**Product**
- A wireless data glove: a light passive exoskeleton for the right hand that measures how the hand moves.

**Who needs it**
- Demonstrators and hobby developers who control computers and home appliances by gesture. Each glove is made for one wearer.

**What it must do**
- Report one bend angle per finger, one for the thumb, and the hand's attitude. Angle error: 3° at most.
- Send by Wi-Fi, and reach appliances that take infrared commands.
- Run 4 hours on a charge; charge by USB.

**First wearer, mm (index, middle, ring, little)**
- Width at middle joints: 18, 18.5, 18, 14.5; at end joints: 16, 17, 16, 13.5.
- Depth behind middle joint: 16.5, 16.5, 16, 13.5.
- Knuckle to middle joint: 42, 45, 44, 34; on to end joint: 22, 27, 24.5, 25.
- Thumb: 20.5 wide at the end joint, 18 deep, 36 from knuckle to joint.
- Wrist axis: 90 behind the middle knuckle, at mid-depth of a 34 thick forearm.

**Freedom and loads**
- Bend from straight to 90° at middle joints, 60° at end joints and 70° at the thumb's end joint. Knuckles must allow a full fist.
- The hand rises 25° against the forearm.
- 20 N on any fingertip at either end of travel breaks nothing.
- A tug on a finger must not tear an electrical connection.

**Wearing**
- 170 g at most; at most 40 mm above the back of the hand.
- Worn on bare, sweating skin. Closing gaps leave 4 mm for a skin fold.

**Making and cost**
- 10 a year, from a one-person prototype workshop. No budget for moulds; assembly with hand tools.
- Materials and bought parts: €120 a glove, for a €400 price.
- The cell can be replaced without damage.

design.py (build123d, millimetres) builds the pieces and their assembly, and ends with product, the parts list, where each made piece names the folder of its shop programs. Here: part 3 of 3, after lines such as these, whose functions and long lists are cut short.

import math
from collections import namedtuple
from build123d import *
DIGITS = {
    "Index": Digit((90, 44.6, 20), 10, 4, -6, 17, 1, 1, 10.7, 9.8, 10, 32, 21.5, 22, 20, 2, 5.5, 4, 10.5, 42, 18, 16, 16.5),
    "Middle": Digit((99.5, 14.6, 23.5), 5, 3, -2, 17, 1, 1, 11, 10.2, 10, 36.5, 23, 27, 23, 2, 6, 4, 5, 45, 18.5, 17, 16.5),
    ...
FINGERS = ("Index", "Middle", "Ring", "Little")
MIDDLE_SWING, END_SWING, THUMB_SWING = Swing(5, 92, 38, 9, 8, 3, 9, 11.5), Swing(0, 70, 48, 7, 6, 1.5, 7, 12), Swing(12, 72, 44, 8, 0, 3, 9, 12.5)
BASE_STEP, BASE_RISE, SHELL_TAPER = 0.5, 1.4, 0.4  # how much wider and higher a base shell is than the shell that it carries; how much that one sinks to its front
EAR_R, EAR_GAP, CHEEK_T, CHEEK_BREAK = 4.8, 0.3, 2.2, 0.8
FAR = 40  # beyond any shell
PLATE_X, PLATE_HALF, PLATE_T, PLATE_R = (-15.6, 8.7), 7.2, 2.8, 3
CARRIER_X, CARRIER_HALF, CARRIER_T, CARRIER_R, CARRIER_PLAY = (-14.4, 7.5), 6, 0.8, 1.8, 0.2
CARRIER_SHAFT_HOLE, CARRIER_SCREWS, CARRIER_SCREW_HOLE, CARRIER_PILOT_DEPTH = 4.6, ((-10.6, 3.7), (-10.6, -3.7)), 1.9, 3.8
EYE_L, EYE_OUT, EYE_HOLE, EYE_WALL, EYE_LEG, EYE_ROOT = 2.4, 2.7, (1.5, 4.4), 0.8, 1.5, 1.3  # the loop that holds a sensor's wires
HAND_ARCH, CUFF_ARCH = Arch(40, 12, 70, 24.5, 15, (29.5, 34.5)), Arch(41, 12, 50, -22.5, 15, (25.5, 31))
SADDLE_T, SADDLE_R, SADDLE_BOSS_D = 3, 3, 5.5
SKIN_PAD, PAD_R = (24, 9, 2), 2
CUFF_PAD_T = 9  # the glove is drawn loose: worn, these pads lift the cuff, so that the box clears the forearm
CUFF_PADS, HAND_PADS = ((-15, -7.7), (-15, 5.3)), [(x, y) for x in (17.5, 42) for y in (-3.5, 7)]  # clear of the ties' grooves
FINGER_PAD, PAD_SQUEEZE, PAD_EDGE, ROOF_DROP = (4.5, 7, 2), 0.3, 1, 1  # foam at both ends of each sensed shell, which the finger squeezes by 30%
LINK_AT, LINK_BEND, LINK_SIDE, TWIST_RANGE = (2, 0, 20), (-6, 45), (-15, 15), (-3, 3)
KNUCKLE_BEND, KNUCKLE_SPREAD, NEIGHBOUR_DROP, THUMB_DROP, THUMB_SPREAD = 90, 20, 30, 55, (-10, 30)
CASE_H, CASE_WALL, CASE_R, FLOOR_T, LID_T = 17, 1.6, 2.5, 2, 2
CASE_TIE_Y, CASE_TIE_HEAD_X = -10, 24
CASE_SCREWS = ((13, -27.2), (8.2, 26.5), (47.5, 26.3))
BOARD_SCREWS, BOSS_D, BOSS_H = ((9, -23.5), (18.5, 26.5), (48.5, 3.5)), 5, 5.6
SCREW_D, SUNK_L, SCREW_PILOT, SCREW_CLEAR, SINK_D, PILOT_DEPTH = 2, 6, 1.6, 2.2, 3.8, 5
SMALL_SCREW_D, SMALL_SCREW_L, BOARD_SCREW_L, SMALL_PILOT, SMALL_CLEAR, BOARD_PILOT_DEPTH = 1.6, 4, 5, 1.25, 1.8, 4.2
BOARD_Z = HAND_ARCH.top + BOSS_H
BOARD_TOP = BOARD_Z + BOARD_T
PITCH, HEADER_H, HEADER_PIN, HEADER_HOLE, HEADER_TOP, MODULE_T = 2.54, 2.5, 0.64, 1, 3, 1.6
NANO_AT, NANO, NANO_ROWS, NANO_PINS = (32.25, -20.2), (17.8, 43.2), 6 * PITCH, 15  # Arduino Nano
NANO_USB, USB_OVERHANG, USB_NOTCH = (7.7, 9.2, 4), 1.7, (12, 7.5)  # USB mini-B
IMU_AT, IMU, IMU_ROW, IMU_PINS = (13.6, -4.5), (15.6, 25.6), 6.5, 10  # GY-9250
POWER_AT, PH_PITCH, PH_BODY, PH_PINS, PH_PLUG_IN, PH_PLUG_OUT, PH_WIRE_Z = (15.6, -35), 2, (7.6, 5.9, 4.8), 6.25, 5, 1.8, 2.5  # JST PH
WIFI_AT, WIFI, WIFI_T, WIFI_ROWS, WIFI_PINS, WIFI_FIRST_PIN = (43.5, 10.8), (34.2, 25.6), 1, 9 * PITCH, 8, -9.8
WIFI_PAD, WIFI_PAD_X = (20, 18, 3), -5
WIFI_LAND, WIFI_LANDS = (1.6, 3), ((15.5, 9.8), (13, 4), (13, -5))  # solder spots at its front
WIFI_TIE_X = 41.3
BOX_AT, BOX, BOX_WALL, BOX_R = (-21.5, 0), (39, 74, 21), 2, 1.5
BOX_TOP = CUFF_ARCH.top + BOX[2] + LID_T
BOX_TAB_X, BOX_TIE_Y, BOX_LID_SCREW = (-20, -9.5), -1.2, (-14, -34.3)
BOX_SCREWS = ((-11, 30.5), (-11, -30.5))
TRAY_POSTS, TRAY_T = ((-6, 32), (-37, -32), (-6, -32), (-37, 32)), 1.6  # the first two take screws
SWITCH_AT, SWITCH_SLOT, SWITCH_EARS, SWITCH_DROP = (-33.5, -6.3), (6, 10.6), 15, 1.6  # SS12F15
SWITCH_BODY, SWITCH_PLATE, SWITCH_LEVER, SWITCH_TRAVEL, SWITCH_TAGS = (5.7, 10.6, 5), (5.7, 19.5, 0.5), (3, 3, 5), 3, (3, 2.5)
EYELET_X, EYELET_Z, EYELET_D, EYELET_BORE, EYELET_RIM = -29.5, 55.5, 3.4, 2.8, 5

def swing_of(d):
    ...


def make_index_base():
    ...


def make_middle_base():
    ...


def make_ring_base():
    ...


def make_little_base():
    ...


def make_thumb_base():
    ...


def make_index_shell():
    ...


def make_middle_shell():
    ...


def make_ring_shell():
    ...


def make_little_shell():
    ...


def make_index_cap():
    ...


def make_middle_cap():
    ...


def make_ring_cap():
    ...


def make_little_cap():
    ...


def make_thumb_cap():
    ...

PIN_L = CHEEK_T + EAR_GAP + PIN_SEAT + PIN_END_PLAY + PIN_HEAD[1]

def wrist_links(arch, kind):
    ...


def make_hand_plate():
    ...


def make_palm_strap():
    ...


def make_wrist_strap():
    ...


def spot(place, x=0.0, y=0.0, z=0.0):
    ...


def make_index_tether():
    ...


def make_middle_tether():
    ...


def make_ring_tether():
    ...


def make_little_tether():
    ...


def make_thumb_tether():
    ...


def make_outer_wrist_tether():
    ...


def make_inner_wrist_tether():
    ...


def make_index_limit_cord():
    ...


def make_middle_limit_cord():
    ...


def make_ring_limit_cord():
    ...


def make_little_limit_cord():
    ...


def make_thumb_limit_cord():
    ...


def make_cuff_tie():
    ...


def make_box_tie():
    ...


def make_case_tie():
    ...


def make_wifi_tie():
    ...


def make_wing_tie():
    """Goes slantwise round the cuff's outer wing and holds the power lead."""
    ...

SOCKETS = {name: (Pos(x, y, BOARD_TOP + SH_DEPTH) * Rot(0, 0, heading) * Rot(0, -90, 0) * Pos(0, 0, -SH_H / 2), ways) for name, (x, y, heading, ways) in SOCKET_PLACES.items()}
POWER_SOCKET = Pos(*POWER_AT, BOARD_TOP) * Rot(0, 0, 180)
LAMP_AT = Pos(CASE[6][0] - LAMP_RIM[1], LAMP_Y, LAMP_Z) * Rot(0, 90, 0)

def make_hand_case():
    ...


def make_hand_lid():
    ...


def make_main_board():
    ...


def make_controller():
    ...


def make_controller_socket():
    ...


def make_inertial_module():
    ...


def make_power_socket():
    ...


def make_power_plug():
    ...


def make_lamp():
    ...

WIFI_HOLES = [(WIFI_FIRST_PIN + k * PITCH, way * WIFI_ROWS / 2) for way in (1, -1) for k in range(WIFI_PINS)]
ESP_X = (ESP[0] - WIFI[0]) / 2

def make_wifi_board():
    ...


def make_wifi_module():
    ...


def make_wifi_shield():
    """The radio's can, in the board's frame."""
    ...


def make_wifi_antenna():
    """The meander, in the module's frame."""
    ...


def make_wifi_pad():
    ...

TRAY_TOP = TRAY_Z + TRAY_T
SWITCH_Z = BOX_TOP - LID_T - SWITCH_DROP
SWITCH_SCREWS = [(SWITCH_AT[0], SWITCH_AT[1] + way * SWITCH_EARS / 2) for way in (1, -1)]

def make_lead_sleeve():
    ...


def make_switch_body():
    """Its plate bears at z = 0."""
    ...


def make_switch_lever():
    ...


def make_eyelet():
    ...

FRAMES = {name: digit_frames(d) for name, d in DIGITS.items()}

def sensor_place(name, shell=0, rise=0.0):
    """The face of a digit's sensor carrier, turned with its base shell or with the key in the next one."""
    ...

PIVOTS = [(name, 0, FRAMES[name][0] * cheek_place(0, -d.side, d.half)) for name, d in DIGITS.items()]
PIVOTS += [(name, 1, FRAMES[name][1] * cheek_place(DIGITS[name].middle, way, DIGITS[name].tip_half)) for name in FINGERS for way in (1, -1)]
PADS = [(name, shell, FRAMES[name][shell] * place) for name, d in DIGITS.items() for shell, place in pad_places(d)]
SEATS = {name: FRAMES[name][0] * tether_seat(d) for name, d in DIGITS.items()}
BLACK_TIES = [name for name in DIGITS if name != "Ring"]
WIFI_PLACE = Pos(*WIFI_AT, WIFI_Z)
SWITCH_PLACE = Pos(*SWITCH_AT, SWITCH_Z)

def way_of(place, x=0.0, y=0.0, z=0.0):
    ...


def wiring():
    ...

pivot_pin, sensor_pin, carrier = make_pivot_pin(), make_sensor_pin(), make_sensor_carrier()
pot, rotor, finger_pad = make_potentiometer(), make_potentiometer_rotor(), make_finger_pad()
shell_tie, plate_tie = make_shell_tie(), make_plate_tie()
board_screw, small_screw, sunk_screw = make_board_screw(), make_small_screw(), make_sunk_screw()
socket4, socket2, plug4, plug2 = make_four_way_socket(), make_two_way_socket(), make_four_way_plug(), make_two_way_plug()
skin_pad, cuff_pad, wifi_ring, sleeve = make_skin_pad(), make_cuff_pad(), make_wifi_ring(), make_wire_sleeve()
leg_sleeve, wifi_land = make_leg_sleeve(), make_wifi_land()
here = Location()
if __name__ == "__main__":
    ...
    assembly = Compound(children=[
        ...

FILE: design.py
        SWITCH_PLACE * make_switch_body(),  # Switch body-1
        SWITCH_PLACE * Pos(0, SWITCH_TRAVEL / 2, 0) * make_switch_lever(),  # Switch lever-1
        Pos(EYELET_X, -BOX[1] / 2, EYELET_Z) * Rot(90, 0, 0) * make_eyelet(),  # Eyelet-1
        here * make_lead_sleeve(),  # Lead sleeve-1
        Pos(0, BOX_TIE_Y, 0) * make_box_tie(),  # Box tie-1
        here * make_wing_tie(),  # Wing tie-1
        Pos(CUFF_ARCH.strap_x, 0, 0) * make_wrist_strap(),  # Wrist strap-1
        *[Pos(*at, CUFF_ARCH.top - SADDLE_T - CUFF_PAD_T) * cuff_pad for at in CUFF_PADS],  # Cuff pad
        here * make_hand_plate(),  # Hand plate-1
        here * make_hand_case(),  # Hand case-1
        here * make_hand_lid(),  # Hand lid-1
        Pos(0, CASE_TIE_Y, 0) * make_case_tie(),  # Case tie-1
        Pos(HAND_ARCH.strap_x, 0, 0) * make_palm_strap(),  # Palm strap-1
        *[Pos(*at, HAND_ARCH.top - SADDLE_T - SKIN_PAD[2]) * skin_pad for at in HAND_PADS],  # Skin pad
        Pos(0, 0, BOARD_Z) * make_main_board(),  # Main board-1
        Pos(*NANO_AT, BOARD_TOP) * make_controller(),  # Controller-1
        Pos(NANO_AT[0], NANO_AT[1] - NANO[1] / 2 - USB_OVERHANG, BOARD_TOP + HEADER_H + MODULE_T) * make_controller_socket(),  # Controller socket-1
        Pos(*IMU_AT, BOARD_TOP) * make_inertial_module(),  # Inertial module-1
        *[place * socket4 for place, ways in SOCKETS.values() if ways == 4],  # Four-way socket
        *[place * socket2 for place, ways in SOCKETS.values() if ways == 2],  # Two-way socket
        *[place * plug4 for place, ways in SOCKETS.values() if ways == 4],  # Four-way plug
        *[place * plug2 for place, ways in SOCKETS.values() if ways == 2],  # Two-way plug
        POWER_SOCKET * make_power_socket(),  # Power socket-1
        POWER_SOCKET * make_power_plug(),  # Power plug-1
        LAMP_AT * make_lamp(),  # Lamp-1
        *[LAMP_AT * Pos(0, way * PITCH / 2, 0) * leg_sleeve for way in (1, -1)],  # Leg sleeve
        WIFI_PLACE * Pos(WIFI_PAD_X, 0, -WIFI_PAD[2]) * make_wifi_pad(),  # Wifi pad-1
        WIFI_PLACE * make_wifi_board(),  # Wifi board-1
        WIFI_PLACE * Pos(ESP_X, 0, WIFI_T) * make_wifi_module(),  # Wifi module-1
        WIFI_PLACE * Pos(ESP_X, 0, WIFI_T) * make_wifi_antenna(),  # Wifi antenna-1
        WIFI_PLACE * make_wifi_shield(),  # Wifi shield-1
        *[WIFI_PLACE * Pos(*at, WIFI_T) * wifi_ring for at in WIFI_HOLES],  # Wifi ring
        *[WIFI_PLACE * Pos(*at, WIFI_T) * wifi_land for at in WIFI_LANDS],  # Wifi land
        Pos(WIFI_TIE_X, 0, 0) * make_wifi_tie(),  # Wifi tie-1
        FRAMES["Index"][0] * make_index_base(),  # Index base-1
        FRAMES["Index"][1] * make_index_shell(),  # Index shell-1
        FRAMES["Index"][2] * make_index_cap(),  # Index cap-1
        FRAMES["Middle"][0] * make_middle_base(),  # Middle base-1
        FRAMES["Middle"][1] * make_middle_shell(),  # Middle shell-1
        FRAMES["Middle"][2] * make_middle_cap(),  # Middle cap-1
        FRAMES["Ring"][0] * make_ring_base(),  # Ring base-1
        FRAMES["Ring"][1] * make_ring_shell(),  # Ring shell-1
        FRAMES["Ring"][2] * make_ring_cap(),  # Ring cap-1
        FRAMES["Little"][0] * make_little_base(),  # Little base-1
        FRAMES["Little"][1] * make_little_shell(),  # Little shell-1
        FRAMES["Little"][2] * make_little_cap(),  # Little cap-1
        FRAMES["Thumb"][0] * make_thumb_base(),  # Thumb base-1
        FRAMES["Thumb"][1] * make_thumb_cap(),  # Thumb cap-1
        *[place * pivot_pin for name, shell, place in PIVOTS],  # Pivot pin
        *[sensor_place(name, 1, -EAR_GAP - PLATE_T) * sensor_pin for name in DIGITS],  # Sensor pin
        *[sensor_place(name, rise=-CARRIER_T) * carrier for name in DIGITS],  # Sensor carrier
        *[sensor_place(name) * pot for name in DIGITS],  # Potentiometer
        *[sensor_place(name, 1) * rotor for name in DIGITS],  # Potentiometer rotor
        *[place * finger_pad for name, shell, place in PADS],  # Finger pad
        *[FRAMES[name][0] * Pos(-d.skirt, d.side * (d.half + BASE_STEP + EYE_OUT), 0) * sleeve for name, d in DIGITS.items()],  # Wire sleeve
        here * make_index_tether(),  # Index tether-1
        here * make_middle_tether(),  # Middle tether-1
        here * make_ring_tether(),  # Ring tether-1
        here * make_little_tether(),  # Little tether-1
        here * make_thumb_tether(),  # Thumb tether-1
        here * make_index_limit_cord(),  # Index limit cord-1
        here * make_middle_limit_cord(),  # Middle limit cord-1
        here * make_ring_limit_cord(),  # Ring limit cord-1
        here * make_little_limit_cord(),  # Little limit cord-1
        here * make_thumb_limit_cord(),  # Thumb limit cord-1
        here * make_outer_wrist_tether(),  # Outer wrist tether-1
        here * make_inner_wrist_tether(),  # Inner wrist tether-1
        *[SEATS[name] * shell_tie for name in BLACK_TIES],  # Shell tie
        SEATS["Ring"] * shell_tie,  # Blue shell tie-1
        *[seat * plate_tie for arch in (CUFF_ARCH, HAND_ARCH) for seat in wrist_links(arch, "tie")],  # Plate tie
        wrist_links(CUFF_ARCH, "lashing")[0] * make_cuff_tie(),  # Cuff tie-1
        *[sensor_place(name) * Pos(*at, 0) * small_screw for name in DIGITS for at in CARRIER_SCREWS],  # Small screw
        *[Pos(*at, SWITCH_Z - SWITCH_PLATE[2]) * Rot(180, 0, 0) * small_screw for at in SWITCH_SCREWS],  # Small screw
        *[Pos(*at, BOARD_TOP) * board_screw for at in BOARD_SCREWS],  # Board screw
        *[Pos(*at, TRAY_TOP) * board_screw for at in TRAY_POSTS[:2]],  # Board screw
        *[Pos(*at, HAND_ARCH.top + FLOOR_T) * sunk_screw for at in CASE_SCREWS],  # Sunk screw
        *[Pos(*at, CUFF_ARCH.top + FLOOR_T) * sunk_screw for at in BOX_SCREWS],  # Sunk screw
        Pos(*BOX_LID_SCREW, BOX_TOP) * sunk_screw,  # Sunk screw-6
    ])

    def made(name, material="PETG", finish="#2458d8 plastic", **more):
        return {name: {"folder": name.lower().replace(" ", "_"), "material": material, "finish": finish, **more}}

    def bought(what, material, finish, grams, **more):
        return {"bought": what, "material": material, "finish": finish, "grams": grams, **more}

    def forming(d, length, head=0.0):
        return [{"male": True, "d": d, "pitch": -0.4 * d, "from": [0, 0, -head], "to": [0, 0, -length]}]

    def copies(name, *numbers):
        return [f"{name}-{k}" for k in numbers]

    def one(*names):
        return [f"{name}-1" for name in names]

    def put(names, way, travel):
        return {"put": names, "from": list(way), "travel": travel}

    def from_inside(pin, place, frame):
        """A rivet comes along its shell's bore from behind, and is pushed out through ear and cheek."""
        return {"put": [pin], "path": [list(way_of(place, z=-2 * PIN_L)), list(way_of(frame, x=-2 * FAR))]}

    def along_bore(pad_copy, place, frame):
        """A pad comes along its shell from behind, and is pressed onto its seat."""
        return {"put": [pad_copy], "path": [list(way_of(place, z=2 * FINGER_PAD[2])), list(way_of(frame, x=-FAR))]}

    def laid(names, how):
        return {"put": names, "in_place": how}

    def turned(joint, bend, spread):
        """A ball joint's tilt and lean for a bend toward the palm and a spread toward the thumb; the digits that fan toward the thumb bend by their tilt."""
        tilt, lean = (-bend, -spread) if joint.startswith(("index", "middle", "thumb")) else (spread, -bend)
        return {f"{joint}.tilt": tilt, f"{joint}.lean": lean}

    # The glove has no bearing here: each part hangs captive on its cords. Worn, a digit turns about the wearer's own knuckle, and its cord stretches over that
    def worn(name, on, moves, at, axis, bend, spread, after):
        tilt, lean = map(sorted, zip(*(turned(name, *end).values() for end in zip(bend, spread))))
        return {"name": name, "type": "ball", "on": on, "moves": moves, "at": list(at), "axis": list(axis),
                "range": {"tilt": tilt, "lean": lean, "turn": list(TWIST_RANGE)}, "after": after, "slack": True, "holds_by": "hand"}

    UP, DOWN = (0, 0, 1), (0, 0, -1)
    POT = "rotary potentiometer Murata SV01A103, 10 kohm, 4 mm D hole"
    D1_MINI = "Wi-Fi module board D1 mini, ESP-12, 5 V 0.4 W"
    NANO_V3 = "controller module Arduino Nano V3, ATmega328P, 5 V 0.1 W, headers supplied loose"
    POUCH = "rechargeable lithium pouch cell 503450, 3.7 V, 1 Ah, 5 x 34 x 52, with protection board and thermistor"
    TP4056 = "USB charger module TP4056, 5 V, 0.5 A, with protection and thermistor input"
    SWITCH = "slide switch SS12F15G5, SPDT, 30 V 0.5 A"
    SHORT_TIE = "miniature cable tie 2.5 x 60, nylon, 80 N"
    TETHERS = {name: f"{name} tether" for name in (*DIGITS, "Outer wrist", "Inner wrist")}
    LIMIT_CORDS = {name: f"{name} limit cord" for name in DIGITS}

    pieces = {}
    for name in ("Wrist cuff", "Wrist box", "Wrist lid", "Module tray", "Hand plate", "Hand case", "Hand lid",
                 *(f"{name} {part}" for name in FINGERS for part in ("base", "shell", "cap")), "Thumb base", "Thumb cap"):
        pieces |= made(name)
    for name in ("Skin pad", "Cuff pad", "Finger pad", "Wifi pad", "Cell tape"):
        pieces |= made(name, "foam", "dark grey foam")
    pieces |= made("Pivot pin", "aluminium 5052-H32", "blue anodised aluminium", set=True) | made("Sensor pin", "brass C260", "brass", set=True)
    pieces |= made("Main board", "FR4", "green") | made("Sensor carrier", "FR4", "black")
    pieces |= {name: bought("elastic silicone cord 2.5 mm, Shore A 30", "silicone", "#5b9be6 rubber", 0.45) for name in TETHERS.values()}
    pieces |= {name: bought("braided polyester cord 0.8 mm, 250 N", "polyester", "black fabric", 0.04, flexible=True) for name in LIMIT_CORDS.values()}
    pieces |= {  # pieces with the same description are one bought unit
        "Potentiometer": bought(POT, "PPS", "black plastic", 0.3),
        "Potentiometer rotor": bought(POT, "PPS", "white plastic", 0.06),
        "Controller": bought(NANO_V3, "FR4", "#174a8c plastic", 5.4),
        "Controller socket": bought(NANO_V3, "steel", "nickel", 0.7),
        "Inertial module": bought("inertial sensor module GY-9250, MPU-9250 with compass, 5 V 0.02 W", "FR4", "#174a8c plastic", 2),
        "Wifi board": bought(D1_MINI, "FR4", "#0b6a94 plastic", 2.2),
        "Wifi module": bought(D1_MINI, "FR4", "black plastic", 0.6),
        "Wifi shield": bought(D1_MINI, "nickel silver", "#d4d4d4 paint", 0.7),
        "Wifi antenna": bought(D1_MINI, "copper", "#efe6cf paint", 0.02),
        "Wifi ring": bought(D1_MINI, "tin", "#e6e6e6 paint", 0.002),
        "Wifi land": bought(D1_MINI, "tin", "#e6e6e6 paint", 0.01),
        "Lamp": bought("infrared LED 5 mm, 940 nm, 1.3 V 0.03 W", "epoxy", "clear", 0.3),
        "Cell": bought(POUCH, "cell in aluminium foil", "aluminium", 17.5),
        "Cell protection": bought(POUCH, "polyimide tape over a board", "yellow", 1),
        "Charger": bought(TP4056, "FR4", "#174a8c plastic", 1.4),
        "Charger socket": bought(TP4056, "steel", "nickel", 0.3),
        "Converter": bought("step-up converter module 3.7 V to 5 V, 1 A", "FR4", "green plastic", 1.5),
        "Fuse": bought("resettable PTC fuse, radial, 0.5 A hold, 1 A trip", "epoxy", "#d9a92c plastic", 0.3),
        "Level resistor": bought("resistor 4.7 kohm 0.125 W in heat-shrink sleeve", "PVC", "black plastic", 0.06),
        "Switch body": bought(SWITCH, "steel", "blackened steel", 0.9),
        "Switch lever": bought(SWITCH, "acetal", "black plastic", 0.1),
        "Four-way socket": bought("JST SH socket BM04B-SRSS-TB, 1 A", "PA66", "white plastic", 0.08),
        "Two-way socket": bought("JST SH socket BM02B-SRSS-TB, 1 A", "PA66", "white plastic", 0.05),
        "Four-way plug": bought("JST SH plug SHR-04V-S-B, 1 A", "PBT", "white plastic", 0.06),
        "Two-way plug": bought("JST SH plug SHR-02V-S-B, 1 A", "PBT", "white plastic", 0.04),
        "Power socket": bought("JST PH socket S2B-PH-K, 2 A", "PA66", "white plastic", 0.2),
        "Power plug": bought("JST PH plug PHR-2, 2 A", "PA66", "white plastic", 0.15),
        "Cell socket": bought("in-line socket for JST PH, three ways, 2 A", "PA66", "white plastic", 0.25),
        "Cell plug": bought("JST PH plug PHR-3, 2 A", "PA66", "white plastic", 0.2),
        "Grommet": bought("sleeve grommet 2.2 x 0.8", "rubber", "black rubber", 0.02),
        "Lead grommet": bought("miniature grommet 3.4 x 1.9 for a 1.6 wall", "rubber", "black rubber", 0.04),
        "Lead sleeve": bought("insulating sleeve 2.7 x 2.1", "PVC", "black plastic", 0.05),
        "Leg sleeve": bought("adhesive-lined heat-shrink sleeve 1.6 mm", "PVC", "black plastic", 0.005),
        "Eyelet": bought("cable eyelet 3.4 x 2, nickel plated", "brass", "nickel", 0.1),
        "Wire sleeve": bought("adhesive-lined heat-shrink sleeve 3.2 mm", "PVC", "black plastic", 0.015),
        "Palm strap": bought("elastic hook-and-loop strap 15 x 260", "elastic webbing", "black fabric", 2.4, flexible=True),
        "Wrist strap": bought("elastic hook-and-loop strap 15 x 250", "elastic webbing", "black fabric", 2.3, flexible=True),
        "Box tie": bought("two cable ties 2.5 x 100 end to end, nylon, 80 N", "pa66", "black plastic", 0.5, flexible=True),
        "Wifi tie": bought("two cable ties 2.5 x 100 end to end, nylon, 80 N", "pa66", "black plastic", 0.4, flexible=True),
        "Case tie": bought("cable tie 1.8 x 200, nylon, 36 N", "pa66", "#ecea8e plastic", 0.35, flexible=True),
        "Wing tie": bought("cable tie 1.8 x 100, nylon, 36 N", "pa66", "#ecea8e plastic", 0.2, flexible=True),
        "Shell tie": bought(SHORT_TIE, "pa66", "black plastic", 0.12),
        "Blue shell tie": bought(SHORT_TIE, "pa66", "#2c62d8 plastic", 0.12),
        "Plate tie": bought(SHORT_TIE, "pa66", "black plastic", 0.13),
        "Cuff tie": bought(SHORT_TIE, "pa66", "black plastic", 0.13),
        "Board screw": {"bought": f"TAPPING {SMALL_SCREW_D}x{BOARD_SCREW_L}"},
        "Small screw": {"bought": f"TAPPING {SMALL_SCREW_D}x{SMALL_SCREW_L}"},
        "Sunk screw": bought(f"countersunk thread-forming screw for plastics {SCREW_D} x {SUNK_L}", "steel", "blackened steel", 0.15,
                             threads=forming(SCREW_D, SUNK_L, (SINK_D - SCREW_D) / 2)),
    }

    four_way, two_way = (range(1, 1 + sum(ways == n for place, ways in SOCKETS.values())) for n in (4, 2))
    sockets, plugs = ([*copies(f"Four-way {kind}", *four_way), *copies(f"Two-way {kind}", *two_way)] for kind in ("socket", "plug"))
    wifi = [*one("Wifi board", "Wifi module", "Wifi antenna", "Wifi shield"), *copies("Wifi ring", *range(1, len(WIFI_HOLES) + 1)), *copies("Wifi land", *range(1, len(WIFI_LANDS) + 1))]
    grommets, digit_cords = ["Grommet-2", *copies("Lead grommet", *range(1, len(DIGITS) + 1))], one(*(TETHERS[name] for name in DIGITS))
    limit_cords = one(*LIMIT_CORDS.values())
    skin_pads = [*copies("Cuff pad", *range(1, len(CUFF_PADS) + 1)), *copies("Skin pad", *range(1, len(HAND_PADS) + 1))]
    tie_of = lambda name: f"Shell tie-{BLACK_TIES.index(name) + 1}" if name in BLACK_TIES else "Blue shell tie-1"
    pins_of = lambda name, shell: [(f"Pivot pin-{k}", place) for k, (owner, seat, place) in enumerate(PIVOTS, 1) if (owner, seat) == (name, shell)]
    pads_of = lambda name, shell: [(f"Finger pad-{k}", place) for k, (owner, seat, place) in enumerate(PADS, 1) if (owner, seat) == (name, shell)]

    bodies = {
        "wrist": one("Wrist cuff", "Wrist box"),
        "switch": one("Switch lever"),
        "hand": [*one("Hand plate", "Hand case", "Hand lid", "Case tie", "Palm strap", "Main board", "Controller", "Controller socket", "Inertial module",
                      "Power socket", "Power plug", "Lamp", "Wifi pad", "Wifi tie"),
                 *sockets, *plugs, *wifi, *grommets, *digit_cords, *limit_cords, *copies("Leg sleeve", 1, 2), *skin_pads[len(CUFF_PADS):], *copies("Board screw", 1, 2, 3),
                 *copies("Sunk screw", 1, 2, 3), "Plate tie-2"],
    }
    joins = [
        ["Cell tape-1", "Wrist box-1", "glue"], ["Cell tape-2", "Module tray-1", "glue"], ["Charger-1", "Module tray-1", "glue"], ["Converter-1", "Module tray-1", "glue"],
        ["Cell socket-1", "Module tray-1", "glue"], ["Eyelet-1", "Wrist box-1", "glue"], ["Grommet-1", "Wrist box-1", "glue"],
        ["Fuse-1", "Module tray-1", "glue"], ["Level resistor-1", "Module tray-1", "glue"], ["Lead sleeve-1", "Eyelet-1", "glue"],
        *[[f"Leg sleeve-{k}", "Lamp-1", "glue"] for k in (1, 2)],
        ["Box tie-1", "Wrist lid-1", "tie"], ["Box tie-1", "Wrist cuff-1", "tie"], ["Wing tie-1", "Wrist cuff-1", "tie"],
        ["Wrist strap-1", "Wrist cuff-1", "tie"], ["Palm strap-1", "Hand plate-1", "tie"],  # looped round a bar and closed by hook and loop
        *[[copy, "Wrist cuff-1" if k < len(CUFF_PADS) else "Hand plate-1", "glue"] for k, copy in enumerate(skin_pads)],
        ["Case tie-1", "Hand lid-1", "tie"], ["Case tie-1", "Hand plate-1", "tie"], ["Lamp-1", "Hand case-1", "glue"],
        ["Wifi pad-1", "Hand lid-1", "glue"], ["Wifi pad-1", "Wifi board-1", "glue"], ["Wifi tie-1", "Hand lid-1", "tie"],
        *[[part, "Main board-1", "solder"] for part in (*one("Controller", "Inertial module", "Power socket"), *sockets)],
        # plugs hold by their friction locks and pull out by hand
        *[[plug_copy, socket_copy, "press"] for plug_copy, socket_copy in zip([*plugs, *one("Power plug", "Cell plug")], [*sockets, *one("Power socket", "Cell socket")])],
        # the Wi-Fi board is bought whole: its module and can come soldered on, and its pads and antenna are etched copper
        *[[part, "Wifi board-1" if part.split()[1].startswith(("ring", "land", "module")) else "Wifi module-1", "solder"] for part in wifi[1:]],
        ["Cuff tie-1", "Wrist cuff-1", "tie"], ["Plate tie-1", "Wrist cuff-1", "tie"], ["Plate tie-2", "Hand plate-1", "tie"],
        # a tether is not wound round its plate or shell, but knotted behind an eye or lashed down by a cable tie
        *[[tether, saddle_copy, "tie"] for tether in one("Outer wrist tether", "Inner wrist tether") for saddle_copy in one("Wrist cuff", "Hand plate")],
    ]
    joints = [
        {"name": "power switch", "type": "slide", "on": "wrist", "moves": "switch", "at": [*SWITCH_AT, SWITCH_Z], "axis": [0, -1, 0], "range": [0, SWITCH_TRAVEL],
         "holds_by": one("Switch body", "Switch lever")},
        worn("wrist link", "wrist", "hand", LINK_AT, (1, 0, 0), LINK_BEND, LINK_SIDE, {"wrist link.lean": -LINK_BEND[1]}),
    ]

    def give_way(name):
        """A finger has its whole sideways swing only when the others fan away from it, and every other one of them drops a little."""
        pose, names = {}, ("Thumb", *FINGERS)
        for k, other in enumerate(names):
            step = names.index(name) - k
            if step and name in FINGERS:
                pose |= turned(f"{other.lower()} knuckle", NEIGHBOUR_DROP if step % 2 and other in FINGERS else 0, math.copysign(KNUCKLE_SPREAD, step))
        return pose

    stops, chains = [], []
    for k, (name, d) in enumerate(DIGITS.items(), 1):
        key, frames, swing = name.lower(), FRAMES[name], swing_of(d)
        second = f"{name} shell-1" if d.middle else f"{name} cap-1"
        base, carrier_copy, pot_copy, rotor_copy, key_pin = f"{name} base-1", *(f"{piece}-{k}" for piece in ("Sensor carrier", "Potentiometer", "Potentiometer rotor", "Sensor pin"))
        out, screws = way_of(frames[0], y=d.side), copies("Small screw", 2 * k - 1, 2 * k)
        in_base, in_second = ([copy for copy, place in (*pins_of(name, shell), *pads_of(name, shell))] for shell in (0, 1))
        bodies[f"{key} base"] = [base, carrier_copy, pot_copy, *screws, f"Wire sleeve-{k}", tie_of(name), *in_base]
        bodies[f"{key} second"] = [second, rotor_copy, key_pin, *in_second]
        joins += [[pot_copy, carrier_copy, "solder"], [key_pin, second, "stake"], [f"{TETHERS[name]}-1", base, "tie"], [tie_of(name), base, "tie"], [f"Wire sleeve-{k}", base, "glue"],
                  *[[f"{LIMIT_CORDS[name]}-1", end, "tie"] for end in ("Hand plate-1", base)],
                  *[[copy, shell, "stake" if "pin" in copy else "glue"] for shell, held in ((base, in_base), (second, in_second)) for copy in held]]
        joints += [
            worn(f"{key} knuckle", "hand", f"{key} base", spot(frames[0], -d.knuckle), way_of(frames[0], x=1), (-d.pitch, (KNUCKLE_BEND if d.middle else THUMB_DROP) - d.pitch),
                 (-KNUCKLE_SPREAD, KNUCKLE_SPREAD) if d.middle else THUMB_SPREAD, give_way(name)),
            {"name": f"{key} bend", "type": "hinge", "on": f"{key} base", "moves": f"{key} second", "at": list(d.at), "axis": list(way_of(frames[0], y=1)),
             "range": [-swing.over - d.flex, swing.bend - d.flex], "holds_by": "hand"},
        ]
        stops += [{"joint": f"{key} bend", "at": end, "between": [second, base]} for end in joints[-1]["range"]]
        steps = [{"put": [second]}]
        if d.middle:
            cap = f"{name} cap-1"
            bodies[f"{key} tip"] = [cap]
            joints += [{"name": f"{key} curl", "type": "hinge", "on": f"{key} second", "moves": f"{key} tip", "at": list(frames[2].position), "axis": list(way_of(frames[2], y=1)),
                        "range": [-END_SWING.over - d.curl, END_SWING.bend - d.curl], "holds_by": "hand"}]
            stops += [{"joint": f"{key} curl", "at": end, "between": [cap, second]} for end in joints[-1]["range"]]
            steps += [put([cap], way_of(frames[2], x=1), 15), *[from_inside(*held, frames[1]) for held in pins_of(name, 1)]]
        steps += [*[along_bore(*held, frames[1]) for held in pads_of(name, 1)[::-1]],
                  put([base], way_of(frames[0], x=-1), 25), *[from_inside(*held, frames[0]) for held in pins_of(name, 0)], put([key_pin], out, 10),
                  {"group": f"{key} sensor", "steps": [{"put": [carrier_copy]}, put([pot_copy, rotor_copy], out, 5)]}, put([f"@{key} sensor"], out, 10),
                  put(screws, out, 10), put([f"Wire sleeve-{k}"], way_of(frames[0], x=-1), 10),
                  *[along_bore(*held, frames[0]) for held in pads_of(name, 0)[::-1]]]
        chains += [{"group": key, "steps": steps}, put([f"@{key}"], way_of(frames[0], x=1) if d.middle else (0, 1, 0), 50), laid([tie_of(name)], "tied")]

    # leads are threaded, soldered and plugged at the steps that fit their ends
    # the digits' cords and limit cords are knotted in the hand plate before the case covers their pockets, and made fast to the shells later
    order = [
        {"put": one("Wrist cuff")}, laid(one("Wrist strap"), "threaded"), put(one("Wrist box"), UP, 10), put(copies("Sunk screw", 4, 5), UP, 30),
        put(one("Cell tape"), UP, 30), put(one("Cell", "Cell protection"), UP, 30),
        {"group": "tray", "steps": [{"put": one("Module tray")}, put(one("Charger", "Charger socket"), UP, 10), put(one("Converter"), UP, 10),
                                    put(one("Cell socket", "Fuse", "Level resistor"), UP, 10), put(["Cell tape-2"], DOWN, 10)]},
        put(["@tray"], UP, 20), put(copies("Board screw", 4, 5), UP, 20), put(one("Eyelet"), (0, -1, 0), 10), put(one("Lead sleeve"), (0, -1, 0), 10),
        *[{"put": [name], "path": [[0, -PH_PLUG_IN - 0.5, 0], [0, 0, 20]]} for name in one("Cell plug", "Grommet")],
        {"group": "wrist lid", "steps": [{"put": one("Wrist lid")}, put(one("Switch body", "Switch lever"), DOWN, 15), put(copies("Small screw", 11, 12), DOWN, 15)]},
        put(["@wrist lid"], UP, 20), put(["Sunk screw-6"], UP, 10), laid(one("Box tie"), "tied"),
        {"group": "hand", "steps": [
            {"put": one("Hand plate")}, laid(one("Palm strap"), "threaded"), laid(digit_cords, "threaded"), laid(limit_cords, "threaded"),
            put(one("Hand case"), UP, 10), put(copies("Sunk screw", 1, 2, 3), UP, 25),
            {"group": "board", "steps": [{"put": one("Main board")}, put([*sockets, "Power socket-1"], UP, 10), put(one("Controller", "Controller socket"), UP, 10),
                                         put(one("Inertial module"), UP, 10)]},
            put(["@board"], UP, 20), put(copies("Board screw", 1, 2, 3), UP, 20),
            {"group": "lamp", "steps": [{"put": one("Lamp")}, put(copies("Leg sleeve", 1, 2), (-1, 0, 0), 5)]}, put(["@lamp"], (1, 0, 0), 10), put(one("Power plug"), (-1, 0, 0), 10)]},
        put(["@hand"], (1, 0, 0), 30),
        laid(copies("Plate tie", 1, 2), "tied"), laid(one("Outer wrist tether", "Inner wrist tether"), "threaded"), laid(one("Cuff tie"), "tied"),
        *chains, put(plugs, UP, 15), put(grommets[:1], UP, 10), put(grommets[1:], UP, 10),
        {"group": "hand lid", "steps": [{"put": one("Hand lid")}, put(one("Wifi pad"), UP, 10), put(wifi, UP, 10), laid(one("Wifi tie"), "tied")]},
        put(["@hand lid"], UP, 20), laid(one("Case tie"), "tied"), laid(one("Wing tie"), "tied"), put(skin_pads, DOWN, 10),
    ]

    def gesture(bent=(), spread=(0, 0, 0, 0, 0), link=(0, 0)):
        """Joint values for a hand sign: the digits that are bent close, and the others straighten."""
        pose = turned("wrist link", *link)
        for (name, d), fan in zip(DIGITS.items(), spread):
            key, (knuckle, bend, curl) = name.lower(), (CLOSED if d.middle else THUMB_CLOSED) if name in bent else (d.pitch, 0, d.curl)
            pose |= turned(f"{key} knuckle", knuckle - d.pitch, fan) | {f"{key} bend": bend - d.flex}
            if d.middle:
                pose[f"{key} curl"] = curl - d.curl
        return pose

    CLOSED, THUMB_CLOSED = (55, 80, 45), (35, 55, 0)  # knuckle, middle joint, end joint
    FAN, FIST = (10, 2, -5, -12, 18), (11, 5, -7, -12, 4)  # spread of each digit
    show = [
        {"move": {"power switch": SWITCH_TRAVEL}, "seconds": 0.4},  # on
        {"move": gesture(spread=FAN), "seconds": 0.8},  # calibration: flat hand, then fist
        {"move": gesture(DIGITS, FIST), "seconds": 1.2},
        {"move": gesture(("Middle", "Ring", "Little"), (*FIST[:4], 15)), "seconds": 0.8},  # point
        {"move": gesture(("Ring", "Little", "Thumb"), (14, 4, *FIST[2:])), "seconds": 0.8},  # two fingers
        {"move": gesture(link=(15, -4)), "seconds": 0.8},  # the hand arches and rocks
        {"move": gesture(link=(15, 4)), "seconds": 0.5},
        {"move": dict.fromkeys(gesture(), 0), "seconds": 0.8},
    ]

    product = {
        "name": "Wireless data glove with printed finger shells",
        "yearly": 10,  # an inventor's glove, sized to each wearer
        "pieces": pieces, "bodies": bodies, "joins": joins, "joints": joints, "stops": stops, "order": order, "show": show,
        "stands": False,  # it is worn
        # the cords are fast at both ends and fold when slack; when taut the elastic ones stretch, and the wearer's joint ends the swing
        "slings": [*[[tether, "wrist", "hand"] for tether in one("Outer wrist tether", "Inner wrist tether")],
                   *[[tether, "hand", f"{name.lower()} base"] for cords in (digit_cords, limit_cords) for name, tether in zip(DIGITS, cords)]],
        "bends": [[f"{LIMIT_CORDS['Ring']}-1", "Little base-1"]],  # the slack cord between these two fingers gives way
        "drives": [],  # the wearer's hand moves every axis
        "spec": {"size": [195, 135, None], "grams": 150, "volts": 3.7, "watts": 0.75, "run_hours": 4,
                 "loads": [{"joint": f"{name.lower()} bend", "newtons": 20} for name in DIGITS]},
        # Rails
        #   3.7 V, 0.2 A: cell with its protection, cell plug, charger, 0.5 A resettable fuse, slide switch, converter; red and black leads in the wrist box
        #   5 V, 0.12 A and 0.35 A while sending: converter, sleeved red and black lead through the eyelet, power plug, 500 mA fuse, main board
        #   5 V, 0.5 A in: USB socket of the charger; the white lead brings it the cell's thermistor
        # Inputs and outputs of the controller
        #   little, ring, middle, index and thumb potentiometers: A0, A1, A2, A3 and A6; each by a red and black supply pair and a yellow and green signal pair
        #   inertial module: A4, A5 and D2, on the main board
        #   cell level: A7, by the single yellow lead, which its 4.7 kohm in the wrist box holds under 1 mA
        #   Wi-Fi board: 5 V, ground, and the serial line out on D1 and in on D4, by four green leads
        #   lamp: D3 through a transistor, 20 mA, by a red and black pair
        # The slide switch is the only stop; there is no motor or brake.
        "cables": wiring(),
    }
